**Kick-off: bare frame for a 5-inch FPV quadcopter**

Pilots who build their own freestyle quadcopters buy these kits from specialist shops. They fit their own motors, electronics, camera and battery, and they crash often. We plan 400 kits a year.

**It must take**
- Propellers up to 132 mm, and motors up to 30 mm across on four M3 screws on a 16 mm circle. Each motor pulls 17 N.
- An electronics stack 18 mm tall, M3 on 20 or 30.5 mm squares.
- A camera 19 or 20 mm wide with M2 side screws, tilted by hand from 10 to 45 degrees.
- A 30 g video transmitter, on a 20 mm (M2) or 25 to 25.5 mm (M1.6) square, that can shift 8 mm lengthwise to suit its plugs.
- An antenna with a 3 to 3.5 mm stem.
- A 220 g battery with an XT60 plug and a 20 mm strap, and a 160 g action camera. Allow 10 g of acceleration on both.

**Targets**
- Motors on a square. The same kit should also give a second layout with the motors closer together lengthwise.
- Bare frame 130 g with its fasteners.
- It fits a 260 x 260 x 45 mm case tray in either layout.
- It survives a 100 N knock under any corner or from ahead on either side of the nose, and a 100 N strap pull at each end of the battery.
- After a crash the pilot replaces what broke at one corner in the field, with one hand tool and with the electronics left in place.
- It is flown outdoors and lands in wet grass and mud.

**Cost**
No more than 60 euros to make, packed. Shops won't stock it above their usual price, so cost comes before the last grams.

**Who makes it**
We are a small maker with lathes, printers, routers, mills, a laser, folding and welding. Outside suppliers mould, cast, extrude, stamp and coat.

---

## What crashes and full throttle ask

A motor pulls 17 N, but a knock is 100 N at the far tip, so the crash sizes the corners. At 10 g the battery pulls 0.22 × 98.1 = 22 N and the action camera 16 N. Both are small beside the 100 N strap pull.

The 45 mm tray leaves height for one bay. Camera, stack and transmitter therefore stand in line, with the battery on the roof.

Below, x runs to the tail from the middle of the stack.

## Where the motors go

Two 132 mm propellers would clear each other on a 190 mm diagonal. The camera guard sets the real limit. At 220 mm the propeller disc would cut about 2.5 mm into it in plan. At 235 mm it clears by about 4 mm, and neighbouring motors stand 166 mm apart.

## Corners that can be swapped

| Choice | Option | Result |
|---|---|---|
| Corners | One-piece cross | Fewest pieces, but one break scraps it all, and it has one layout |
| | **Four separate arms** | One arm is replaced; they can be turned over |
| Arm root | Screwed to one 2.5 mm plate | 10,560 N mm on 25 mm of plate width is about 400 MPa: breaks |
| | **Clamped between two plates** | The plates work as a pair, 8 mm apart between centres |
| Sheet | Carbon-epoxy | About 130 g and stiffer, but several times the sheet price |
| | **Glass-epoxy** | Heavier; cheap, and doesn't conduct |
| Camera guard | Upright laminate plates | Their edges hold no thread |
| | **Milled aluminium cheeks** | Dearer, but threads are cut straight in |

Two screws, 18.7 mm apart, hold each arm. Their line lies 5.3 degrees askew to the arm. Turned over, the arm points at 60 degrees instead of 50. That gives the second layout: 232 mm diagonal, motors 141 mm apart lengthwise, and about 9 mm between propellers.

A knock at the tip acts 105.6 mm from the outer screw. The section there is 14.7 mm wide less a 3.1 mm hole, or about 11.5 mm once the edges are chamfered. The stress is 100 × 105.6 / (11.5 × 5.5² / 6) = 182 MPa, against 300 MPa for the laminate. That leaves out the peak at the hole's edge, which is still to be worked out. A 4 mm arm would see 344 MPa and break, so the arms are 5.5 mm thick.

The same knock puts 100 × 105.6 / 18.7 = 565 N on the inner screw and 665 N on the outer. At 0.8 N m an M3 screw clamps with about 0.8 / (0.2 × 0.003) = 1,330 N, so the joint stays closed.

The stack has its own threads in the middle plate and shares no screw with the arms. The bottom plate narrows to a waist so that the stack screws can be reached from below.

## Plates and the bay between them

All plates are 2.5 mm. A countersink 1.45 mm deep then leaves 1.05 mm of full bore, where a 1.5 mm plate would keep almost none.

Five 23 mm standoffs and the camera guard carry the roof. Above the 1.3 mm nut flanges that leaves 21.7 mm, enough for an 18 mm stack with the strap passing over it.

The layers add up to 2.5 + 5.5 + 2.5 + 23 + 2.5 + 3 = 39 mm.

## Guarding the camera and letting it tilt

Two cheeks, open to the rear, join the bottom plate's nose to the roof. The front bar is 3.5 by 5.5 mm. A 100 N knock at mid-span gives 100 × 24.7 / 4 / 11.2 = 55 MPa, far below the strength of 7075. Lips in front of both plate edges, 0.2 mm clear, back up the screws.

Slotted holders inside the cheeks take the camera's screws. A flexible print would damp the camera, but it holds a formed thread poorly. Nylon takes the thread and shares a powder build with the other prints. The holders stand 20.1 mm apart, so a 19 mm camera takes a 0.5 mm shim on each side.

## Transmitter and antenna

The transmitter sits on an X-shaped slider. Its 14 mm key runs in a 23 mm slot, which gives 9 mm of travel. One M3 screw clamps it from below, and half a turn frees it. At 0.25 N m it clamps with about 417 N. With friction of 0.15 that holds 62 N, against 3 N from a 30 g transmitter at 10 g.

The antenna lies in a tube at the tail. Rigid nylon can't grip by stretch, so a 1.2 mm floor reaches under the middle plate and the tail screw clamps it. The screw's 6.9 mm flange keeps the pressure at 417 / 28.3 = 15 MPa.

## Battery on the roof

The strap goes round 2.2 mm bars between pairs of slots. Taken as a freely supported 22 mm beam, a bar sees 100 × 22 / 8 / 1.97 = 140 MPa. The screws in the two rear corner standoffs are flush because the battery lies over them, and so is the tail's. The front four have cup washers and carry the action camera's mount.

## Pieces, and what each process asks

At 400 kits a year, a 4,000 euro mould would add 10 euros to every kit in its first year. Nothing is moulded.

| Piece | Material | Process | What it asks of the shape |
|---|---|---|---|
| 4 arms, 3 plates | FR4 glass-epoxy | Drilled, routed, chamfered | Flat outlines, rounded inner corners |
| 5 standoffs | 7075-T6 | Turned, tapped, anodised | Round; worked from both ends |
| 2 cheeks | 7075-T6 | Milled, tapped, anodised | Inner radii for a 3 mm cutter; the lips' sharp corners are cut from the ends |
| 2 holders, slider, antenna mount | PA12 | Powder printed | Play round the holders, the slider's key and the tail standoff |
| Battery pad | Self-adhesive rubber | Laser cut | One thickness |

Bought parts on the frame are twelve M3 press nuts, one square nut, five cup washers and 21 screws. Every screw has a T10 drive, so one key does the whole frame. The key in the kit also has an 8 mm socket, for the propeller nuts.

## Wires

Motor wires run along the arms, where barbs stop their tape from sliding. Their plugs lie staggered under the tape. The battery plug passes through a 17.5 by 11 mm window. The antenna lead is laid into its tube through a slit, so its connector can stay on.

## Putting it together, and repair in the field

1. Press the nuts into the middle plate. Lay one arm between the plates and fit its inner screw, its standoff and its outer screw.
2. Slide in the other arms, with all screws a turn loose until the last is in.
3. Fit each cheek, then its holder from outside.
4. Fit the slider, then the antenna mount from behind, with its standoff dropped through it and its screw fitted from below.
5. Close the roof, tighten, and stick on the pad.

To change an arm, slacken the others by a turn, take out its two screws and pull it outward. The stack stays in place. To change a motor, part its plugs and take out its four screws.

## Check against the brief

| Target | Verdict |
|---|---|
| 132 mm propellers | Met: 4 mm at the closest, to the cheek |
| Two motor layouts | Met: 235 and 232 mm diagonals, with motors 166 and 141 mm apart lengthwise |
| Motor, stack and transmitter patterns | Met: 16 mm circle; 20 and 30.5 mm squares; 20 and 25 to 25.5 mm squares |
| Motors 30 mm across | Met: they reach 15 mm from the axis, and the nearest part beside the arm is about 70 mm away |
| 18 mm stack | Met: 21.7 mm clear |
| Camera 19 or 20 mm wide | Met, the narrow one with shims |
| Tilt 10 to 45 degrees | To be tested with real cameras |
| Transmitter shift 8 mm | Met: 9 mm |
| Antenna stem 3 to 3.5 mm | Met: 3.8 mm bore; the pilot adds a cable tie |
| XT60 plug, 20 mm strap | Met: 17.5 by 11 mm window for a plug of about 16 by 8 mm; 22 mm slots |
| 130 g | **Missed**: about 148 g (laminate 108, the rest 40), to be weighed |
| Tray 260 x 260 x 45 mm | Met: at most 228 mm wide, 39 mm high |
| 17 N thrust | Met: 17 × 81.9 / 58 = 24 of 300 MPa in the arm |
| Battery and action camera at 10 g | To be tested; 22 N and 16 N |
| 100 N under a corner | Arm 182 of 300 MPa before the peak at its screw hole, which must be worked out before release and may ask for a wider root; the plates round its root are to be tested |
| 100 N on the nose | Met: 55 of about 500 MPa in the cheek |
| 100 N strap pull | Met: 140 of 300 MPa in the bar, about 90 MPa in the plate beside the slots |
| Corner repair with one tool | Met with the kit's key: T10 for the arm and for the kit's motor screws, and an 8 mm socket for the propeller's nut. Soldered motor leads would need an iron in the field, so the kit includes plugs for them, with a set for a spare motor. They are fitted at home, and add cost and weight |
| Wet grass and mud | To be tested; the press nuts are stainless steel, because blackened ones would rust first |
| 60 euros | Not costed, which must be done before we release it; glass-epoxy, no moulds and one nylon for all prints serve it |

The glass-epoxy is the main trade-off. Besides the 18 g, it makes the frame softer. I estimate its lowest twisting frequency, with motors and battery on, at 90 Hz, against 140 Hz in carbon. That has to be tested with a flight controller. The same outlines can be cut in carbon if pilots will pay for it. Will you take 148 g at the lower price, or must we go to the dearer sheet? At about 130 g it could still just miss, so it must be weighed, and costed against your 60 euros.

Two smaller ones remain. Nylon holders pass vibration to the camera, so its picture has to be checked in flight. And 5.5 mm glass-epoxy may have to be ordered specially, so we must ask the sheet's supplier for price and delivery.

The model that follows is in glass-epoxy and doesn't meet the 130 g. We can't release the frame until we have your answer on the weight, because it decides which sheet we order.

design.py (build123d, millimetres) builds the pieces and their assembly, and ends with product, the parts list, where each made piece names the folder of its shop programs. Its other words: bodies: what moves as one, the first standing still; joins: how the copies of a body hold; joints: a tree, each at 0 in the pose drawn; after: joints that move first; holds_by: the pair that keeps a setting, or hand, or load; stops: copies that meet at the end of a range; order: each copy with the way it comes from, and how far; show: about six seconds of the product at work; comes_out: pulls right out; carries: the load of its use; yearly: how many are made in a year; spec: the ratings, loads, sizes and flows of such a product; tools: tool points with their payload.

FILE: design.py
"""PIRAT Frames frame kit of a 5-inch FPV quadcopter, set as a true X.

The origin is under the middle of the electronics stack; the nose points to -x.
"""
import math
from typing import NamedTuple

from build123d import *


class Lobe(NamedTuple):
    """A round end of an outline, about a centre. The other stations of an outline are corners (x, y, radius)."""
    x: float
    y: float
    r: float


# Layers
PLATE_T = 2.5
ARM_T = 5.5
STANDOFF_L = 23
PAD_T = 3
EDGE = 0.4  # chamfer on both faces of the arms, plates and cheeks
LEAD_IN = 0.3  # at the mouths of bores and pockets and the ends of pins
ARM_Z = PLATE_T
MIDDLE_Z = ARM_Z + ARM_T
DECK_Z = MIDDLE_Z + PLATE_T
TOP_Z = DECK_Z + STANDOFF_L
PAD_Z = TOP_Z + PLATE_T

# Fasteners: M3, class 12.9, T10 drive, tightened to 0.8 N m with medium thread locker.
# The four that clamp nylon take 0.25 N m, and the slider's and the two cage screws go in dry
M3, M3_PITCH, M3_CORE = 3, 0.5, 2.5
CLEAR_D = 3.2
PRINTED_CLEAR_D = 3.4  # in the slider and the antenna mount
HEAD_D, HEAD_RIM = 5.6, 0.25  # ISO 14581 countersunk head
SINK_D = HEAD_D + 2 * HEAD_RIM
BUTTON_D, BUTTON_H = 5.2, 1.65  # ISO 7380-2 button head
BUTTON_FLANGE_D, BUTTON_FLANGE_T = 6.9, 0.7  # its flange spreads the clamp over the antenna mount's nylon floor
T10_D, T10_DEPTH = 2.8, 1.1
WASHER_D, WASHER_H = 7.8, 2.3
NUT_D, NUT_H, NUT_BREAK = 5.7, 1.3, 0.25  # flange of a press nut
NUT_HOLE_D, NUT_SHANK_L = 4.2, 2.2
NUT_SHANK_D = 4.3  # the shank has a straight knurl that cuts into the laminate; drawn plain
SQUARE_NUT_W, SQUARE_NUT_H = 5.5, 1.8  # DIN 562 M3

# Hole patterns, for one quarter of the frame
WHEELBASE = 235
MOTOR_XY = WHEELBASE / 2 * math.cos(math.radians(45))
POST_X, POST_Y = 30.2, 20.6  # outer arm screw and its standoff
ROOT_X, ROOT_Y = 19.5, 5.3  # inner arm screw and its press nut
TAIL_X = 62.7
STACKS = (20, 30.5)  # flight controller patterns, M3
CHEEK_Y = 13
CAGE_TOP_X, CAGE_REAR_X = -47.9, -43.5  # the kit's 10 mm top screws end 1.9 under the cheek's bar, clear of the camera
CAGE_FRONT_X = -51.2

# Arm: from the outer screw along x to the motor. The line of its two screws lies askew,
# so that arms which are turned over give the squashed X of 232 mm.
ARM_L = math.hypot(MOTOR_XY - POST_X, MOTOR_XY - POST_Y)
ARM_ANGLE = math.degrees(math.atan2(MOTOR_XY - POST_Y, MOTOR_XY - POST_X))
ROOT_L = math.hypot(POST_X - ROOT_X, POST_Y - ROOT_Y)
ROOT_ANGLE = math.degrees(math.atan2(POST_Y - ROOT_Y, POST_X - ROOT_X))
ROOT_W, ROOT_TAPER_L, ROOT_GAP = 12, 10, 0.2  # the roots of a pair face each other on the centre line and clear the stack screws
ARM_HOLE_D = 3.1  # close clearance for M3, at the root and the motor
MOTOR_PCD, MOTOR_BORE_D = 16, 9.5  # motor face: four M3 on a 16 mm circle
ARM_TIP = Lobe(19.7, 0, 5)  # this and the next two: from the motor's axis
ARM_SIDE = [(20, 6.1, 20), (12, 10.2, 22), (4.6, 11.1, 0.6), (0, 6.7, 4), (-4.3, 11, 0.6), (-8.6, 11, 5), (-20.5, 4.8, 25),
            (-45, 4.8, 2), (-47.3, 7.5, 0.8), (-49.8, 4.9, 2), (-58, 5.3, 80), (-82, 7.5, 20)]
ARM_WINDOW = [(22, 0, 2), (10.2, 6.5, 2), (11.3, 0, 10), (10.2, -6.5, 2)]

# Plates: the +y half of each outline, from the tail to the nose
NOTCH_X, NOTCH_R = 21, 7.5  # between two arms
WAIST_Y = 19.3
NOSE_X, FORK_X = -57.7, -53.7
BOTTOM_LOBE_R, MIDDLE_LOBE_R, TOP_LOBE_R = 7, 7.4, 4.3
# The waist clears the stack screws and leaves 1.8 mm beside the inner countersinks
BOTTOM_WAIST = [(22.3, 16, 10), (14.8, 7.2, 8), (9.5, 5, 12)]
BOTTOM_HALF = [(NOTCH_X, 0, NOTCH_R),
               Lobe(POST_X, POST_Y, BOTTOM_LOBE_R), *BOTTOM_WAIST, *[(-x, y, r) for x, y, r in BOTTOM_WAIST[::-1]],
               Lobe(-POST_X, POST_Y, BOTTOM_LOBE_R), (-42.5, 17, 5), (-52.5, 17, 4), (-55.3, 15, 3), (NOSE_X, 15, 0.6),
               (NOSE_X, 8, 2), (-55, 5, 3)]  # relief under the lens
NOSE_SLOT_X, NOSE_SLOT_L, NOSE_SLOT_W = -44.5, 12, 3  # for tying small parts behind the camera
MIDDLE_HALF = [Lobe(TAIL_X, 0, 4), (52.8, 17, 4), (40.3, 17.7, 10), Lobe(POST_X, POST_Y, MIDDLE_LOBE_R), (19.5, WAIST_Y, 12),
               (3.7, WAIST_Y, 2), (0, 23.1, 1), (-3.7, WAIST_Y, 2), (-19.5, WAIST_Y, 12), Lobe(-POST_X, POST_Y, MIDDLE_LOBE_R),
               (-NOTCH_X, 0, NOTCH_R)]
MIDDLE_WINDOWS = [[(0, 5, 2.2), (9.6, 14.8, 2.2), (-9.6, 14.8, 2.2)],
                  [(32.5, 4.7, 1.5), (42, 4.7, 2), (48.7, 12.8, 2), (38, 12.8, 2)],
                  [(50.5, 1.9, 2), (59.7, 1.9, 2), (50.5, 11.6, 2)]]
TOP_HALF = [Lobe(TAIL_X, 0, TOP_LOBE_R), (49.3, 16.6, 4), (39, 17, 12), Lobe(POST_X, POST_Y, TOP_LOBE_R), (22.3, WAIST_Y, 10),
            (-21.5, WAIST_Y, 12), Lobe(-POST_X, POST_Y, TOP_LOBE_R), (-42, 18.2, 15), (-48.5, 17.3, 10), (FORK_X, 15.6, 0.6),
            (FORK_X, 10.1, 0.6), (-47.7, 9.6, 4.5)]
TOP_WINDOW = [(46.4, 2.8, 2), (56.2, 2.8, 2), (46.4, 10.7, 2)]
PLUG_X, PLUG_L, PLUG_W, PLUG_R = -29, 17.5, 11, 2.5  # passes an XT60 battery plug
STRAP_XS, STRAP_SLOT_L, STRAP_SLOT_W = (-6, 0, 32, 38), 22, 3.8  # for a 20 mm strap

# Battery pad
PAD_HALF = [(28.6, 12.1, 2), (35.4, 12.1, 1.5), (35.4, 15.9, 1.5), (27.3, 16.7, 3), (25, 20, 2), (19.8, 17.9, 8),
            (-10.6, 17.9, 1.5), (-10.6, 12.3, 1.5), (2.8, 12.3, 2.5)]
PAD_WINDOW_HALF = [(25.4, 5.1, 1.5), (19.3, 8.6, 2), (7, 8.6, 1.5)]
PAD_EYE = [(18, 12.9, 0.8), (24.3, 9.1, 0.8), (25.7, 13.1, 0.8), (23.3, 15.3, 0.8)]

# Standoff
STANDOFF_END_D, STANDOFF_END_L = 5.8, 2.3
STANDOFF_D, STANDOFF_CONE_L = 4.4, 1.4
STANDOFF_BREAK = 0.2
STANDOFF_THREAD_L, STANDOFF_DRILL_L = 7, 8.5

# Camera cage: profiles in x and z
CHEEK_T = 5.5
LIP_GAP = 0.2  # between a lip of the cheek and the plate's edge
FOOT_Z, BAR_Z, SEAT_Z, SEAT_X = 7.9, 30.2, 5.5, -47.8
CHEEK_FRONT = [(FORK_X - LIP_GAP, 35.7, 0), (-55.4, 35.7, 2.5), (-63.5, 27.2, 3), (-64.5, 19.5, 30), (-64.4, 7.7, 3),
               (-59.7, 0.3, 2), (NOSE_X - LIP_GAP, 0.3, 0)]
CHEEK_FOOT = [(NOSE_X - LIP_GAP, ARM_Z, 0), (-40.3, ARM_Z, 0.8), (-40.3, FOOT_Z, 1), (SEAT_X, FOOT_Z, 0.5)]
CHEEK_SEAT = [(SEAT_X, SEAT_Z, 1.6),  # radius for a 3 mm cutter
              (-58.8, SEAT_Z, 2.5), (-60.8, 8, 2.5), (-60.9, 17, 30)]
CHEEK_CORNER = [(-60.1, 25, 3), (-54.8, BAR_Z, 3)]
CHEEK_WEB = [(-60.4, 22, 3), (-52.7, BAR_Z, 3)]  # the same corner on the inner side, where a web reinforces it
CHEEK_BAR = [(-44.6, BAR_Z, 0.8), (-44.6, TOP_Z, 0.5), (FORK_X - LIP_GAP, TOP_Z, 0)]
WEB_T = 2.1
# The gap takes a 20 mm camera. Nylon doesn't give as TPU does, so a 19 mm one takes a 0.5 mm shim a side
CAMERA_GAP = 20.1
HOLDER_T = CHEEK_Y + CHEEK_T / 2 - CAMERA_GAP / 2
HOLDER_LEAF_T = HOLDER_T - CHEEK_T + WEB_T  # the rib goes in until it meets the web
HOLDER_PLAY = 0.15
HOLDER_REAR_X = SEAT_X - HOLDER_PLAY
HOLDER_BLOCK_Z, HOLDER_TOP_Z, HOLDER_RIB_X = 12.7, 25.3, -58
HOLDER_RAMP_W, HOLDER_RAMP_H, HOLDER_BLEND_R = 2.8, 2.2, 0.8
HOLDER_WRIST_Z = 13.5  # where the leaf widens to the rear
# The cage screw passes plate and cheek freely, forms 6 mm of thread in the holder and draws it down on the cheek's foot
CAGE_SCREW_L, CAGE_SCREW_PITCH = 12, 1.34
HOLDER_PILOT_D, HOLDER_PILOT_Z = 2.4, 12.6
# Leaf and rib are trimmed to the cheek's opening at the front and below.
HOLDER_LEAF = [(-62, 4, 0), (HOLDER_REAR_X, 4, 0), (HOLDER_REAR_X, HOLDER_WRIST_Z, 1), (-44, 15.8, 2.5), (-44, 24.7, 2.5), (-50, 24.7, 2),
               (-51.5, 25.9, 2), (-56.3, 25.9, 0.5), (-62, 19.8, 0)]
HOLDER_RIB = [(-62, 4, 0), (HOLDER_REAR_X, 4, 0), (HOLDER_REAR_X, HOLDER_BLOCK_Z, 0), (HOLDER_RIB_X, HOLDER_BLOCK_Z, 2.5),
              (HOLDER_RIB_X, 22.6, 1.5), (-55.4, 23.8, 0.6), (-55.4, HOLDER_TOP_Z, 0.6), (-62, HOLDER_TOP_Z, 0)]
CAMERA_SLOT_W = 2.3  # M2 side screws of the camera
CAMERA_SLOTS = [((-55.2, 18.7), (-53.8, 18.2)), ((-50.3, 17.9), (-46.9, 16.9)), ((-52.9, 23.6), (-51.7, 23.1))]
CAMERA_HOLE = (-46.5, 22.3)
HOLDER_EYE, HOLDER_EYE_D = (-56.4, 9.3), 4.2

# Transmitter slider
SLIDER_X, SLIDER_T = 39.3, 4
SLIDER_LEG_W, SLIDER_CROTCH_R = 5, 2
VTX_SMALL, VTX_PILOT_D = 20, 1.6  # 20 x 20 transmitters: M2 screws from above form their thread
VTX_LARGE, VTX_CLEAR_D = (25, 25.5), 1.8  # 25.5 x 25.5 transmitters, and 25 x 25: M1.6 screws from below, in short slots
VTX_HEAD_D, VTX_HEAD_DEPTH = 3.4, 2  # room for their heads
SLIDER_SLOT_AT, SLIDER_SLOT_L, SLIDER_SLOT_W = 7.8, 5, 1.8
POCKET_W, POCKET_DEPTH = 5.8, 2.6  # the clamp screw ends flush with the square nut
# The foot: a key in the plate's slot, parted for the screw, and long enough not to cock when one leg is pushed
KEY_L, KEY_W, KEY_H, KEY_R, KEY_GAP = 14, 3, 2, 1, 4
TRACK_W, SLIDER_TRAVEL = 3.4, (-5, 4)
CLAMP_TURN = 180  # half a turn of the clamp screw frees the slider

# Antenna mount: x and y from the tail standoff
# Nylon doesn't grip as TPU does: a floor reaches under the middle plate, where the tail screw clamps it
FLOOR_T = 1.2
SHIELD_Z = (MIDDLE_Z - FLOOR_T, 34.9)
SHIELD_REAR_X, SHIELD_T, SHIELD_PLAY = 7.5, 2.8, 0.2
SHIELD_CORNER_R, SHIELD_EDGE_R, SHIELD_BLEND_R = 2.5, 0.5, 1.5
SHIELD_FLANK = 39.5  # as the tail of the top plate
WING_L = (3.2, 5.8)  # along the flank, at the bottom and at the top
SLEEVE_D = 9.4
SLEEVE_BORE_D, SLEEVE_PLAY = 6.2, 0.2  # at each end, so that the plates seat on the standoff
SLEEVE_OPENING = [(-5, 12.6), (-1.9, 14.6), (-1.9, 28), (-5, 29.6)]  # in x and z: it leaves a ring at each end
TUBE_END, TUBE_TILT, TUBE_D, TUBE_L = (12.7, 5.7, 27.2), 17, 7.6, 13
TUBE_BORE_D, TUBE_SLIT_W = 3.8, 1.3  # the slit runs the whole length and out through the wing: the lead is laid in from the side
# A cable tie goes round an antenna stem of 3 to 3.5 in a way behind the bore, and clamps it on the tube's outer wall
STEM_TIE_AT, STEM_TIE_W = 6.8, 3  # from the tube's mouth
STEM_TIE_SILL = 1.2  # above the tube's axis, where the tie goes in
GUSSET_W = 3.6
TIE_Z, TIE_W, TIE_H = 17.2, 3.4, 4  # window for a cable tie
TIE_WAY = 1.4  # a groove in the sleeve leads a tie of 2.5 x 1.1 round the standoff's waist

# A 100 N knock on an arm's tip gives 183 MPa at the outer screw. Built up, the frame twists at 90 Hz and flaps at 125 (carbon: 140 and 200)
LAMINATE = "FR4"
ALLOY = "aluminium 7075-T6"
NYLON = "PA12"
UP = (Align.CENTER, Align.CENTER, Align.MIN)


def both_sides(x, y):
    return [(x, -y), (x, y)]


def four_corners(x, y):
    return both_sides(-x, y) + both_sides(x, y)


def from_below(x, y, z=0):
    return Location((x, y, z), (180, 0, 0))


def flipped(stations):
    """The same stations on the other side of the x axis, in the opposite order."""
    return [Lobe(s.x, -s.y, s.r) if isinstance(s, Lobe) else (s[0], -s[1], s[2]) for s in reversed(stations)]


def whole(half):
    return half + flipped([s for s in half if s[1]])


def outline(stations):
    """A face of straight lines and tangent arcs through corners and round lobes; past lobes it runs counter-clockwise."""
    spots = [(Vector(s[0], s[1]), s.r if isinstance(s, Lobe) else 0) for s in stations]
    ways = [(b - a).normalized().rotate(Axis.Z, math.degrees(math.asin((ra - rb) / (b - a).length)))
            for (a, ra), (b, rb) in zip(spots, spots[1:] + spots[:1])]
    bends = []
    for station, (at, lobe), come, go in zip(stations, spots, ways[-1:] + ways, ways):
        if lobe:
            bends.append((at + come.rotate(Axis.Z, -90) * lobe, come, at + go.rotate(Axis.Z, -90) * lobe))
        else:
            lead = station[2] * math.tan(math.radians(come.get_angle(go)) / 2)
            bends.append((at - come * lead, come, at + go * lead))
    edges = []
    for (start, come, end), following in zip(bends, bends[1:] + bends[:1]):
        if start != end:
            edges.append(Edge.make_tangent_arc(start, come, end))
        edges.append(Edge.make_line(end, following[0]))
    face = Face(Wire(edges))
    return face if face.normal_at().Z > 0 else -face


def face_edges(part, outer_only=False):
    """The edges round the top and the bottom face."""
    flats = part.faces().filter_by(Plane.XY).sort_by(Axis.Z)
    return [e for f in (flats[0], flats[-1]) for e in (f.outer_wire() if outer_only else f).edges()]


POSTS = four_corners(POST_X, POST_Y)
ROOTS = four_corners(ROOT_X, ROOT_Y)
TAIL = [(TAIL_X, 0)]
PRESS_NUTS = ROOTS + [p for side in STACKS for p in four_corners(side / 2, side / 2)]
CAGE_FRONTS, CAGE_REARS, CAGE_TOPS = (both_sides(x, CHEEK_Y) for x in (CAGE_FRONT_X, CAGE_REAR_X, CAGE_TOP_X))
WASHERED = CAGE_TOPS + POSTS[:2]
FLUSH = POSTS[2:] + TAIL
BOTTOM_SCREWS = CAGE_FRONTS + CAGE_REARS + POSTS + ROOTS


def on_root(u, v):
    """A place on the arm, u along the line of its two screws and v across it."""
    p = Vector(u, v).rotate(Axis.Z, ROOT_ANGLE - ARM_ANGLE)
    return p.X, p.Y


ROOT_HOLES = [(0, 0), on_root(-ROOT_L, 0)]
MOTOR_HOLES = [(ARM_L + x, y) for x, y in four_corners(*[MOTOR_PCD / 2 * math.cos(math.radians(45))] * 2)]


def arm_sketch():
    side = [(ARM_L + x, y, r) for x, y, r in ARM_SIDE]
    point = ROOT_L + (ROOT_Y - ROOT_GAP / 2) / math.sin(math.radians(ROOT_ANGLE))
    shoulder = point - ROOT_W / 2 / math.tan(math.radians(ROOT_ANGLE))
    root = [(-ROOT_TAPER_L, ROOT_W / 2, 20), (-shoulder, ROOT_W / 2, 1.5), (-point, 0, 2)]
    root = [(*on_root(u, v), r) for u, v, r in whole(root)]
    with BuildSketch() as sketch:
        add(outline([Lobe(ARM_L + ARM_TIP.x, 0, ARM_TIP.r), *side, *root, *flipped(side)]))
        with Locations((ARM_L, 0)):
            add(outline(ARM_WINDOW), mode=Mode.SUBTRACT)
            Circle(MOTOR_BORE_D / 2, mode=Mode.SUBTRACT)
    return sketch.sketch


def make_arm():
    with BuildPart() as arm:
        extrude(arm_sketch(), ARM_T)
        chamfer(face_edges(arm, outer_only=True), EDGE)
        with Locations(*MOTOR_HOLES, *ROOT_HOLES):
            Hole(ARM_HOLE_D / 2)
    return arm.part


def bottom_sketch():
    with BuildSketch() as sketch:
        add(outline(whole(BOTTOM_HALF)))
        with Locations((NOSE_SLOT_X, 0)):
            SlotOverall(NOSE_SLOT_L, NOSE_SLOT_W, mode=Mode.SUBTRACT)
    return sketch.sketch


def make_bottom_plate():
    with BuildPart() as plate:
        extrude(bottom_sketch(), PLATE_T)
        chamfer(face_edges(plate, outer_only=True), EDGE)
        with Locations(*[from_below(x, y) for x, y in BOTTOM_SCREWS]):
            CounterSinkHole(CLEAR_D / 2, SINK_D / 2, counter_sink_angle=90)  # flush underside
    return plate.part


def middle_sketch():
    with BuildSketch() as sketch:
        add(outline(whole(MIDDLE_HALF)))
        for window in MIDDLE_WINDOWS:
            add([outline(window), outline(flipped(window))], mode=Mode.SUBTRACT)
        with Locations((SLIDER_X + sum(SLIDER_TRAVEL) / 2, 0)):
            RectangleRounded(SLIDER_TRAVEL[1] - SLIDER_TRAVEL[0] + KEY_L, TRACK_W, KEY_R, mode=Mode.SUBTRACT)
    return sketch.sketch


def make_middle_plate():
    with BuildPart() as plate:
        extrude(middle_sketch(), PLATE_T)
        chamfer(face_edges(plate, outer_only=True), EDGE)
        with Locations(*POSTS, *TAIL):
            Hole(CLEAR_D / 2)
        with Locations(*PRESS_NUTS):
            Hole(NUT_HOLE_D / 2)
    return plate.part


def top_sketch():
    with BuildSketch() as sketch:
        add(outline(whole(TOP_HALF)))
        add([outline(TOP_WINDOW), outline(flipped(TOP_WINDOW))], mode=Mode.SUBTRACT)
        with Locations((PLUG_X, 0)):
            RectangleRounded(PLUG_L, PLUG_W, PLUG_R, mode=Mode.SUBTRACT)
        with Locations(*[(x, 0) for x in STRAP_XS]):
            SlotOverall(STRAP_SLOT_L, STRAP_SLOT_W, rotation=90, mode=Mode.SUBTRACT)
    return sketch.sketch


def make_top_plate():
    with BuildPart() as plate:
        extrude(top_sketch(), PLATE_T)
        chamfer(face_edges(plate), EDGE)  # also where the strap and the battery lead pass
        with Locations(*WASHERED):
            Hole(CLEAR_D / 2)
        with Locations(*[(x, y, PLATE_T) for x, y in FLUSH]):
            CounterSinkHole(CLEAR_D / 2, SINK_D / 2, counter_sink_angle=90)
    return plate.part


def pad_sketch():
    with BuildSketch() as sketch:
        add(outline(whole(PAD_HALF)))
        add([outline(whole(PAD_WINDOW_HALF)), outline(PAD_EYE), outline(flipped(PAD_EYE))], mode=Mode.SUBTRACT)
    return sketch.sketch


def make_battery_pad():
    with BuildPart() as pad:
        extrude(pad_sketch(), PAD_T)
    return pad.part


def make_standoff():
    end, waist, cut = STANDOFF_END_D / 2, STANDOFF_D / 2, STANDOFF_BREAK
    point = M3_CORE / 2 / math.tan(math.radians(59))
    half = [(0, STANDOFF_DRILL_L + point), (M3_CORE / 2, STANDOFF_DRILL_L), (M3_CORE / 2, STANDOFF_THREAD_L), (M3 / 2, STANDOFF_THREAD_L),
            (M3 / 2, LEAD_IN), (M3 / 2 + LEAD_IN, 0), (end - cut, 0), (end, cut), (end, STANDOFF_END_L), (waist, STANDOFF_END_L + STANDOFF_CONE_L)]
    with BuildPart() as standoff:
        with BuildSketch(Plane.XZ):
            Polygon(*half, *[(r, STANDOFF_L - z) for r, z in reversed(half)], align=None)
        revolve(axis=Axis.Z)
    return standoff.part


def side_plane(y):
    """A sketch plane at y with the frame's x and z as its axes; it faces -y."""
    return Plane.XZ.offset(-y)


def cheek_outline(corner):
    return outline(CHEEK_FRONT + CHEEK_FOOT + CHEEK_SEAT + corner + CHEEK_BAR)


def make_left_cheek():
    """Its middle plane is y = 0, its inner side +y; x and z are the frame's."""
    with BuildPart() as cheek:
        with BuildSketch(side_plane(CHEEK_T / 2)):
            add(cheek_outline(CHEEK_WEB))
        extrude(amount=WEB_T)
        with BuildSketch(side_plane(CHEEK_T / 2 - WEB_T)):
            add(cheek_outline(CHEEK_CORNER))
        extrude(amount=CHEEK_T - WEB_T)
        nose = outline([*CHEEK_FRONT, (0, 0, 0)]).outer_wire()
        chamfer([e for e in cheek.edges() if abs(abs((e @ 0.5).Y) - CHEEK_T / 2) < 0.01
                 and nose.distance_to(((e @ 0.5).X, (e @ 0.5).Z)) < 0.01], EDGE)
        with Locations(from_below(CAGE_REAR_X, 0, ARM_Z), Pos(CAGE_TOP_X, 0, TOP_Z)):
            Hole(M3 / 2, FOOT_Z)  # tapped through
        with Locations(from_below(CAGE_FRONT_X, 0, ARM_Z)):
            CounterSinkHole(CLEAR_D / 2, M3 / 2 + LEAD_IN, FOOT_Z, 90)
    return cheek.part


def make_right_cheek():
    with BuildPart() as cheek:
        add(mirror(make_left_cheek(), Plane.XZ, mode=Mode.PRIVATE))
    return cheek.part


def make_left_holder():
    """A thick rib that sits in the cheek, and a thin leaf that takes the camera's screws. Placed like the cheek."""
    inner = HOLDER_T - CHEEK_T / 2
    with BuildSketch() as seat:
        add(outline([*CHEEK_SEAT, *CHEEK_CORNER, (0, BAR_Z, 0), (0, FOOT_Z, 0), (SEAT_X, FOOT_Z, 0)]))
        offset(amount=-HOLDER_PLAY)
    room = Pos(0, -HOLDER_PLAY) * seat.sketch  # it stands on the cheek's foot, with play everywhere else
    with BuildPart() as holder:
        with BuildSketch(side_plane(inner)):
            add(outline(HOLDER_LEAF))
            add(room, mode=Mode.INTERSECT)
        extrude(amount=HOLDER_LEAF_T)
        with BuildSketch(side_plane(inner - HOLDER_LEAF_T)):
            add(outline(HOLDER_RIB))
            add(room, mode=Mode.INTERSECT)
        extrude(amount=HOLDER_T - HOLDER_LEAF_T)
        chamfer(holder.faces().sort_by(Axis.Y)[-1].edges(), LEAD_IN)
        root, low = inner - HOLDER_LEAF_T, HOLDER_BLOCK_Z - 2
        with BuildSketch(Plane.XY.offset(HOLDER_BLOCK_Z)):  # the rib blends into the leaf
            with Locations((HOLDER_RIB_X + HOLDER_BLEND_R, root - HOLDER_BLEND_R)):
                Rectangle(HOLDER_BLEND_R, HOLDER_BLEND_R, align=(Align.MAX, Align.MIN))
                Circle(HOLDER_BLEND_R, mode=Mode.SUBTRACT)
        extrude(amount=HOLDER_TOP_Z - HOLDER_BLOCK_Z - 1)
        with BuildSketch(Plane.YZ.offset(HOLDER_RIB_X)):  # a ramp braces the leaf and covers the screw's tip
            Polygon((root - HOLDER_RAMP_W, low), (root, low), (root, HOLDER_BLOCK_Z + HOLDER_RAMP_H), (root - HOLDER_RAMP_W, HOLDER_BLOCK_Z), align=None)
        extrude(amount=HOLDER_REAR_X - HOLDER_RIB_X)
        with BuildSketch(side_plane(inner)):
            for a, b in CAMERA_SLOTS:
                SlotCenterPoint((Vector(a) + Vector(b)) / 2, b, CAMERA_SLOT_W)
            with Locations(CAMERA_HOLE):
                Circle(CAMERA_SLOT_W / 2)
            with Locations(HOLDER_EYE):
                Circle(HOLDER_EYE_D / 2)
        extrude(amount=HOLDER_T, mode=Mode.SUBTRACT)
        with Locations(from_below(CAGE_FRONT_X, 0, SEAT_Z)):
            CounterSinkHole(HOLDER_PILOT_D / 2, HOLDER_PILOT_D / 2 + LEAD_IN, HOLDER_PILOT_Z - SEAT_Z, 90)
    return holder.part


def make_right_holder():
    with BuildPart() as holder:
        add(mirror(make_left_holder(), Plane.XZ, mode=Mode.PRIVATE))
    return holder.part


def make_slider():
    near, far = (side / math.sqrt(2) for side in VTX_LARGE)
    with BuildPart() as slider:
        with BuildSketch() as cross:
            for angle in (45, -45):
                SlotCenterToCenter(2 * far, SLIDER_LEG_W, rotation=angle)
            fillet(cross.vertices().sort_by_distance((0, 0))[:4], SLIDER_CROTCH_R)
            with PolarLocations(SLIDER_SLOT_AT, 4, start_angle=45):
                SlotOverall(SLIDER_SLOT_L, SLIDER_SLOT_W, mode=Mode.SUBTRACT)
            with GridLocations(VTX_SMALL, VTX_SMALL, 2, 2):
                Circle(VTX_PILOT_D / 2, mode=Mode.SUBTRACT)
        extrude(amount=SLIDER_T)
        for width, depth in ((VTX_CLEAR_D, SLIDER_T), (VTX_HEAD_D, VTX_HEAD_DEPTH)):
            with BuildSketch():
                with PolarLocations((near + far) / 2, 4, start_angle=45):
                    SlotCenterToCenter(far - near, width)
            extrude(amount=depth, mode=Mode.SUBTRACT)
        with Locations((0, 0, SLIDER_T - POCKET_DEPTH)):
            Box(POCKET_W, POCKET_W, POCKET_DEPTH, align=UP, mode=Mode.SUBTRACT)
        Hole(PRINTED_CLEAR_D / 2)
        with BuildSketch():
            with GridLocations((KEY_L + KEY_GAP) / 2, 0, 2, 1):
                RectangleRounded((KEY_L - KEY_GAP) / 2, KEY_W, KEY_R)
        extrude(amount=-KEY_H)
        levels = slider.edges().group_by(Axis.Z)
        chamfer(levels[0] + levels[-1].sort_by_distance((0, 0, SLIDER_T))[:4], LEAD_IN)
    return slider.part


def on_flank(across, along):
    """A place by the tail: across the flank from the standoff, and along it toward the nose."""
    p = Vector(across, along).rotate(Axis.Z, 90 - SHIELD_FLANK)
    return p.X, p.Y


def make_antenna_mount():
    """A sleeve on the tail standoff, a V-shaped shield round the tails of both plates, and the antenna's tube."""
    inside = TOP_LOBE_R + SHIELD_PLAY
    middle, outside = inside + SHIELD_T / 2, inside + SHIELD_T
    flank = math.radians(SHIELD_FLANK)
    rear = (SHIELD_REAR_X, (outside - SHIELD_REAR_X * math.sin(flank)) / math.cos(flank), SHIELD_CORNER_R)
    hollow = (inside / math.sin(flank), 0, inside)
    mouth = Plane(TUBE_END, x_dir=(0, 1, 0), z_dir=Vector(1, 0, 0).rotate(Axis.Y, -TUBE_TILT))
    bore, wall, through = TUBE_BORE_D / 2, TUBE_D / 2, TUBE_L + TUBE_D / 2
    crest = mouth.from_local_coords((0, wall))
    with BuildPart() as tube:
        with BuildSketch(mouth) as section:  # the tube and its gusset
            Circle(wall)
            Rectangle(GUSSET_W, TUBE_L, align=(Align.CENTER, Align.MIN))
            fillet([v for v in section.vertices() if 1 < v.Y < wall], SHIELD_BLEND_R)
        extrude(amount=-TUBE_L)
        with BuildSketch(side_plane(TUBE_END[1])):  # the gusset's back
            Polygon((-TUBE_L, SHIELD_Z[1]), (SHIELD_REAR_X, SHIELD_Z[1]), (crest.X, crest.Z), (through, crest.Z), (0, 2 * PAD_Z), align=None)
        extrude(amount=TUBE_D, both=True, mode=Mode.SUBTRACT)
        extrude(outline(whole([(middle / math.sin(flank), 0, 0), (*on_flank(middle, TUBE_L), 0)])), PAD_Z, mode=Mode.SUBTRACT)
    with BuildPart() as sleeve:
        with BuildSketch(Plane.XY.offset(SHIELD_Z[0])):
            add(outline(whole([(*on_flank(middle, -2.5), 0), (*on_flank(middle, WING_L[0] - 1), 0), Lobe(0, 0, SLEEVE_D / 2)])))
        extrude(amount=TOP_Z - SLEEVE_PLAY - SHIELD_Z[0])
        with BuildSketch(side_plane(0)):
            Polygon(*SLEEVE_OPENING, align=None)
        extrude(amount=SLEEVE_D, both=True, mode=Mode.SUBTRACT)
        with Locations((0, 0, TOP_Z - SLEEVE_PLAY)):
            CounterSinkHole(SLEEVE_BORE_D / 2, SLEEVE_BORE_D / 2 + LEAD_IN, STANDOFF_L, 90)
            Hole(PRINTED_CLEAR_D / 2, TOP_Z)
    with BuildPart() as mount:
        loft([Pos(0, 0, z) * outline(whole([rear, (*on_flank(outside, wing), 1), (*on_flank(inside, wing + 0.8), 0.6), hollow]))
              for z, wing in zip(SHIELD_Z, WING_L)], ruled=True)
        fillet(mount.edges().group_by(Axis.Z)[0], SHIELD_EDGE_R)
        add(tube.part)
        fillet([e for e in mount.edges(Select.NEW) if e.center().Y < TUBE_END[1] and e.center().Z < SHIELD_Z[1] - EDGE], SHIELD_BLEND_R)
        add(sleeve.part)
        with BuildSketch(Plane.XY.offset(MIDDLE_Z)):  # the tail of the middle plate seats on both flanks, which keeps the mount from turning
            with Locations((-TAIL_X, 0)):
                add(outline(whole(MIDDLE_HALF)))
        extrude(amount=PLATE_T + SLEEVE_PLAY, mode=Mode.SUBTRACT)
        with Locations(mouth):
            CounterSinkHole(bore, bore + LEAD_IN, through, 90)  # the lead goes on into the frame
        with BuildSketch(mouth):  # the slit turns outward under the tube
            Rectangle(TUBE_SLIT_W, wall, align=(Align.CENTER, Align.MAX))
            with Locations((-TUBE_SLIT_W / 2, LEAD_IN - wall)):
                Rectangle(TUBE_D, TUBE_SLIT_W + LEAD_IN, align=(Align.MIN, Align.MAX))
        extrude(amount=-through, mode=Mode.SUBTRACT)
        with Locations(mouth.offset(-TUBE_L)):  # beside the bore the wing ends with the tube
            Box(TUBE_D, wall, wall, align=(Align.MIN, Align.MAX, Align.MAX), mode=Mode.SUBTRACT)
        with BuildSketch(mouth.offset(-STEM_TIE_AT)):  # the tie goes in over the outer wall, round the stem and out by the slit
            Circle(bore + TIE_WAY)
            Rectangle(TUBE_D, bore + TIE_WAY, align=(Align.MIN, Align.MIN))
            Rectangle(bore, wall + TUBE_SLIT_W, align=(Align.MAX, Align.MAX))
            with Locations((0, STEM_TIE_SILL)):
                Rectangle(TUBE_D, TUBE_D, align=(Align.MIN, Align.MAX), mode=Mode.SUBTRACT)
        extrude(amount=-STEM_TIE_W, mode=Mode.SUBTRACT)
        with Locations((SHIELD_REAR_X, 0, TIE_Z)):
            Box(2 * SHIELD_REAR_X, TIE_W, TIE_H, mode=Mode.SUBTRACT)
        with Locations((0, 0, TIE_Z)):
            Cylinder(STANDOFF_D / 2 + TIE_WAY, TIE_H, mode=Mode.SUBTRACT)
    return mount.part


def six_lobe():
    """The T10 drive."""
    with BuildSketch() as star:
        Circle(T10_D / 2)
        with PolarLocations(0.54 * T10_D, 6):
            Circle(0.18 * T10_D, mode=Mode.SUBTRACT)
    return star.sketch


def make_countersunk_screw(length):
    with BuildPart() as screw:
        with BuildSketch(Plane.XZ):
            Polygon((0, 0), (0, -length), (M3 / 2 - LEAD_IN, -length), (M3 / 2, LEAD_IN - length), (M3 / 2, (M3 - SINK_D) / 2),
                    (HEAD_D / 2, -HEAD_RIM), (HEAD_D / 2, 0), align=None)
        revolve(axis=Axis.Z)
        extrude(six_lobe(), -T10_DEPTH, mode=Mode.SUBTRACT)
    return screw.part


def make_button_screw(length):
    with BuildPart() as screw:
        with BuildSketch(Plane.XZ):
            with BuildLine():
                Polyline((M3 / 2, BUTTON_H), (0, BUTTON_H), (0, -length), (M3 / 2 - LEAD_IN, -length), (M3 / 2, LEAD_IN - length), (M3 / 2, 0),
                         (BUTTON_FLANGE_D / 2, 0), (BUTTON_FLANGE_D / 2, BUTTON_FLANGE_T), (BUTTON_D / 2, BUTTON_FLANGE_T))
                RadiusArc((BUTTON_D / 2, BUTTON_FLANGE_T), (M3 / 2, BUTTON_H), -M3)
            make_face()
        revolve(axis=Axis.Z)
        extrude(Pos(0, 0, BUTTON_H) * six_lobe(), -T10_DEPTH, mode=Mode.SUBTRACT)
    return screw.part


def make_cup_washer():
    with BuildPart() as washer:
        with BuildSketch(Plane.XZ):
            Polygon((CLEAR_D / 2, 0), (WASHER_D / 2 - 0.2, 0), (WASHER_D / 2, 0.2), (WASHER_D / 2, WASHER_H - 0.7), (WASHER_D / 2 - 0.7, WASHER_H),
                    (SINK_D / 2, WASHER_H), (CLEAR_D / 2, WASHER_H - (SINK_D - CLEAR_D) / 2), align=None)
        revolve(axis=Axis.Z)
    return washer.part


def make_press_nut():
    with BuildPart() as nut:
        Cylinder(NUT_D / 2, NUT_H, align=UP)
        with Locations((0, 0, -NUT_SHANK_L)):
            Cylinder(NUT_SHANK_D / 2, NUT_SHANK_L, align=UP)
        Hole(M3 / 2)
        rims = nut.edges().filter_by(GeomType.CIRCLE).group_by(Axis.Z)
        chamfer(rims[0] + rims[-1], NUT_BREAK)
    return nut.part


def make_square_nut():
    with BuildPart() as nut:
        Box(SQUARE_NUT_W, SQUARE_NUT_W, SQUARE_NUT_H, align=UP)
        fillet(nut.edges().filter_by(Axis.Z), 0.4)
        Hole(M3 / 2)
    return nut.part


def arm_place(x, y):
    """Arms on one diagonal lie face up, the other two are turned over."""
    heading = math.degrees(math.atan2(math.copysign(MOTOR_XY, y) - y, math.copysign(MOTOR_XY, x) - x))
    return Pos(x, y, ARM_Z) * Rot(0, 0, heading) * (Location() if x * y > 0 else from_below(0, 0, ARM_T))


if __name__ == "__main__":
    arm, standoff, press_nut, washer = make_arm(), make_standoff(), make_press_nut(), make_cup_washer()
    screw = {length: make_countersunk_screw(length) for length in (8, 10, 12, 16)}
    cage_screw = make_countersunk_screw(CAGE_SCREW_L)
    assembly = Compound(children=[
        Location() * make_bottom_plate(),  # Bottom plate-1
        *[arm_place(x, y) * arm for x, y in POSTS],  # Arm
        Pos(0, 0, MIDDLE_Z) * make_middle_plate(),  # Middle plate-1
        *[Pos(x, y, DECK_Z) * press_nut for x, y in PRESS_NUTS],  # Press nut
        *[Pos(x, y, DECK_Z) * standoff for x, y in POSTS + TAIL],  # Standoff
        Pos(0, -CHEEK_Y, 0) * make_left_cheek(),  # Left cheek-1
        Pos(0, CHEEK_Y, 0) * make_right_cheek(),  # Right cheek-1
        Pos(0, -CHEEK_Y, 0) * make_left_holder(),  # Left camera holder-1
        Pos(0, CHEEK_Y, 0) * make_right_holder(),  # Right camera holder-1
        Pos(SLIDER_X, 0, DECK_Z) * make_slider(),  # Slider-1
        Pos(SLIDER_X, 0, DECK_Z + SLIDER_T - POCKET_DEPTH) * make_square_nut(),  # Square nut-1
        Pos(TAIL_X, 0, 0) * make_antenna_mount(),  # Antenna mount-1
        Pos(0, 0, TOP_Z) * make_top_plate(),  # Top plate-1
        Pos(0, 0, PAD_Z) * make_battery_pad(),  # Battery pad-1
        *[Pos(x, y, PAD_Z) * washer for x, y in WASHERED],  # Cup washer
        from_below(SLIDER_X, 0, MIDDLE_Z) * washer,  # Cup washer-5
        *[from_below(x, y) * screw[16] for x, y in POSTS],  # Screw M3x16
        *[from_below(x, y) * screw[12] for x, y in ROOTS],  # Screw M3x12
        *[from_below(x, y) * cage_screw for x, y in CAGE_FRONTS],  # Cage screw
        *[Pos(x, y, PAD_Z + WASHER_H) * screw[10] for x, y in WASHERED],  # Screw M3x10
        *[from_below(x, y) * screw[8] for x, y in CAGE_REARS],  # Screw M3x8
        *[Pos(x, y, PAD_Z) * screw[8] for x, y in FLUSH],  # Screw M3x8
        from_below(SLIDER_X, 0, MIDDLE_Z - WASHER_H) * screw[8],  # Screw M3x8-6
        from_below(TAIL_X, 0, SHIELD_Z[0]) * make_button_screw(8),  # Button screw-1
    ])


def thread(male, start, end, pitch=M3_PITCH):
    return {"male": male, "d": M3, "pitch": pitch, "from": list(start), "to": list(end)}


def bought_screw(length):
    return {"bought": f"countersunk screw M3x{length}, ISO 14581, T10, class 12.9, zinc flake", "material": "alloy steel 42CrMo4",
            "finish": "blackened steel", "threads": [thread(True, (0, 0, (M3 - SINK_D) / 2), (0, 0, -length))]}


def copies(name, first, last):
    return [f"{name}-{k}" for k in range(first, last + 1)]


def put(names, way, travel):
    return {"put": names, "from": way, "travel": travel}


def arm_screws(k):
    """Each screw goes straight into its thread: the inner one into the press nut, the outer one into the standoff."""
    return [put([f"Screw M3x12-{k}"], BELOW, 20), put([f"Standoff-{k}"], ABOVE, 15), put([f"Screw M3x16-{k}"], BELOW, 25)]


def arm_slid_in(k):
    """Between the plates, whose screws stay a turn loose until the last arm is in."""
    return [put([f"Arm-{k}"], list(arm_place(*POSTS[k - 1]).x_axis.direction), 40), *arm_screws(k)]


def cage_side(k, side, outward):
    return [put([f"{side} cheek-1"], ABOVE, 40), put([f"Screw M3x8-{k}"], BELOW, 20),
            put([f"{side} camera holder-1"], [0, outward, 0], 10), put([f"Cage screw-{k}"], BELOW, 20)]


# The kit is sold bare: motors, boards, camera, cables and battery are the buyer's, so nothing is driven.
# Its strap, key (T10 and an 8 mm socket), two camera shims, plugs for the motor leads and the screws for motors (T10), stack and
# transmitter come loose in the bag and are not drawn
THRUST = 17  # newtons from a 2207 motor with a 5-inch propeller
BATTERY_KG, BATTERY_AT = 0.22, [12, 0, PAD_Z + PAD_T]  # six cells, lying across the pad
ACTION_CAMERA_KG = 0.16  # on the four screws at the front of the top plate
PULL_OUT = 10 * 9.81  # newtons a kilogram at full throttle
KNOCK = 100  # newtons on the front of a cheek or under the tip of an arm
STRAP_PULL = 100  # newtons round the bar between two strap slots
KNOCKED_TIP = list((arm_place(*POSTS[0]) * Pos(ARM_L + ARM_TIP.x + ARM_TIP.r - 1, 0, 0)).position)
ABOVE, BELOW = [0, 0, 1], [0, 0, -1]
CARBON_LOOK, BRONZE, BLACK = "#3b3b39 plastic", "#9a5b3c anodised aluminium", "#1d1e20 plastic"

product = {
    "name": "PIRAT FPV quadcopter frame",
    "yearly": 400,
    "pieces": {
        "Bottom plate": {"folder": "bottom_plate", "material": LAMINATE, "finish": CARBON_LOOK},
        "Arm": {"folder": "arm", "material": LAMINATE, "finish": CARBON_LOOK},
        "Middle plate": {"folder": "middle_plate", "material": LAMINATE, "finish": CARBON_LOOK},
        "Top plate": {"folder": "top_plate", "material": LAMINATE, "finish": CARBON_LOOK},
        "Standoff": {"folder": "standoff", "material": ALLOY, "finish": BRONZE},
        "Left cheek": {"folder": "left_cheek", "material": ALLOY, "finish": BRONZE},
        "Right cheek": {"folder": "right_cheek", "material": ALLOY, "finish": BRONZE},
        "Left camera holder": {"folder": "left_holder", "material": NYLON, "finish": BLACK},
        "Right camera holder": {"folder": "right_holder", "material": NYLON, "finish": BLACK},
        "Antenna mount": {"folder": "antenna_mount", "material": NYLON, "finish": "#2e3032 plastic"},
        "Slider": {"folder": "slider", "material": NYLON, "finish": BLACK},
        "Battery pad": {"folder": "battery_pad", "material": "rubber", "finish": "#34373c rubber"},
        "Press nut": {"bought": "knurled press nut M3, flange 5.7", "material": "stainless steel 304", "finish": "stainless steel",
                      "threads": [thread(False, (0, 0, NUT_H), (0, 0, -NUT_SHANK_L))]},
        "Square nut": {"bought": "square nut M3, DIN 562", "material": "stainless steel 304", "finish": "stainless steel",
                       "threads": [thread(False, (0, 0, 0), (0, 0, SQUARE_NUT_H))]},
        "Cup washer": {"bought": "countersunk cup washer M3, black anodised", "material": "aluminium 6061-T6", "finish": "#26272a anodised aluminium"},
        **{f"Screw M3x{length}": bought_screw(length) for length in (8, 10, 12, 16)},
        "Cage screw": {"bought": f"countersunk thread-forming screw for plastics 3 x {CAGE_SCREW_L}, T10, zinc flake", "material": "bolt steel 23MnB4",
                       "finish": "blackened steel", "threads": [thread(True, (0, 0, (M3 - SINK_D) / 2), (0, 0, -CAGE_SCREW_L), -CAGE_SCREW_PITCH)]},
        "Button screw": {"bought": "flanged button screw M3x8, ISO 7380-2, T10, class 12.9, zinc flake", "material": "alloy steel 42CrMo4",
                         "finish": "blackened steel", "threads": [thread(True, (0, 0, 0), (0, 0, -8))]},
    },
    "bodies": {"frame": ["Bottom plate-1"], "slider": ["Slider-1", "Square nut-1", "Cup washer-5"], "clamp screw": ["Screw M3x8-6"]},
    "joins": [*[[nut, "Middle plate-1", "press"] for nut in copies("Press nut", 1, 12)],
              ["Battery pad-1", "Top plate-1", "glue"]],  # by its own adhesive backing
    # The arms' second setting, the squashed X, is no joint: they are unscrewed and turned over.
    "joints": [
        {"name": "slider", "type": "slide", "on": "frame", "moves": "slider", "at": [SLIDER_X, 0, DECK_Z], "axis": [1, 0, 0],
         "range": list(SLIDER_TRAVEL), "after": {"clamp": CLAMP_TURN}, "holds_by": ["Slider-1", "Middle plate-1"]},
        {"name": "clamp", "type": "screw", "on": "slider", "moves": "clamp screw", "at": [SLIDER_X, 0, MIDDLE_Z], "axis": BELOW,
         "pitch": M3_PITCH, "range": [0, 360 * SQUARE_NUT_H / M3_PITCH], "comes_out": True},
    ],
    "stops": [{"joint": "slider", "at": end, "between": ["Slider-1", "Middle plate-1"]} for end in SLIDER_TRAVEL],
    "order": [
        {"put": ["Bottom plate-1"]},
        put(["Arm-1"], ABOVE, 20),
        {"group": "deck", "steps": [{"put": ["Middle plate-1"]}, put(copies("Press nut", 1, 12), ABOVE, 10)]},
        put(["@deck"], ABOVE, 15),
        *arm_screws(1),
        *arm_slid_in(4), *arm_slid_in(2), *arm_slid_in(3),
        *cage_side(1, "Left", -1), *cage_side(2, "Right", 1),
        {"group": "carrier", "steps": [{"put": ["Slider-1"]}, put(["Square nut-1"], ABOVE, 10)]},
        put(["@carrier"], ABOVE, 30),
        put(["Cup washer-5"], BELOW, 12),
        put(["Screw M3x8-6"], BELOW, 20),
        put(["Antenna mount-1"], [1, 0, 0], 15),
        put(["Standoff-5"], ABOVE, 30),
        put(["Button screw-1"], BELOW, 15),
        put(["Top plate-1"], ABOVE, 15),
        put(copies("Screw M3x8", 3, 5), ABOVE, 15),
        put(copies("Cup washer", 1, 4), ABOVE, 10),
        put(copies("Screw M3x10", 1, 4), ABOVE, 15),
        put(["Battery pad-1"], ABOVE, 10),
    ],
    "show": [{"move": {"clamp": CLAMP_TURN}, "seconds": 1}, {"move": {"slider": SLIDER_TRAVEL[1]}, "seconds": 1.2},
             {"move": {"slider": SLIDER_TRAVEL[0]}, "seconds": 1.8}, {"move": {"slider": 0}, "seconds": 1.2}, {"move": {"clamp": 0}, "seconds": 1}],
    "tools": [{"on": "Battery pad-1", "at": BATTERY_AT, "payload_kg": BATTERY_KG},
              {"on": "Top plate-1", "at": [(CAGE_TOP_X - POST_X) / 2, 0, PAD_Z + WASHER_H], "payload_kg": ACTION_CAMERA_KG}],
    "carries": [{"on": ["Battery pad-1"], "newtons": PULL_OUT * BATTERY_KG}, {"on": ["Top plate-1"], "newtons": PULL_OUT * ACTION_CAMERA_KG}],
    "spec": {
        "grams": 130,
        "size": [None, None, PAD_Z + PAD_T],
        "mates": [["Arm-1", f"PCD {MOTOR_PCD}"], *[["Middle plate-1", f"holes {side}"] for side in STACKS],
                  *[["Slider-1", f"holes {side}"] for side in (VTX_SMALL, VTX_LARGE[1])]],
        "loads": [*[{"on": f"Arm-{k}", "newtons": THRUST, "way": ABOVE, "at": [x, y, MIDDLE_Z]}
                    for k, (x, y) in enumerate(four_corners(MOTOR_XY, MOTOR_XY), 1)],
                  {"on": "Arm-1", "newtons": KNOCK, "way": ABOVE, "at": KNOCKED_TIP},
                  *[{"on": "Top plate-1", "newtons": STRAP_PULL, "way": ABOVE, "at": [sum(pair) / 2, 0, TOP_Z]} for pair in (STRAP_XS[:2], STRAP_XS[2:])],
                  *[{"on": f"{side} cheek-1", "newtons": KNOCK, "way": [1, 0, 0], "at": [x, y, PAD_Z / 2]}
                    for side, (x, y) in zip(("Left", "Right"), both_sides(min(CHEEK_FRONT)[0], CHEEK_Y))]],
    },
}
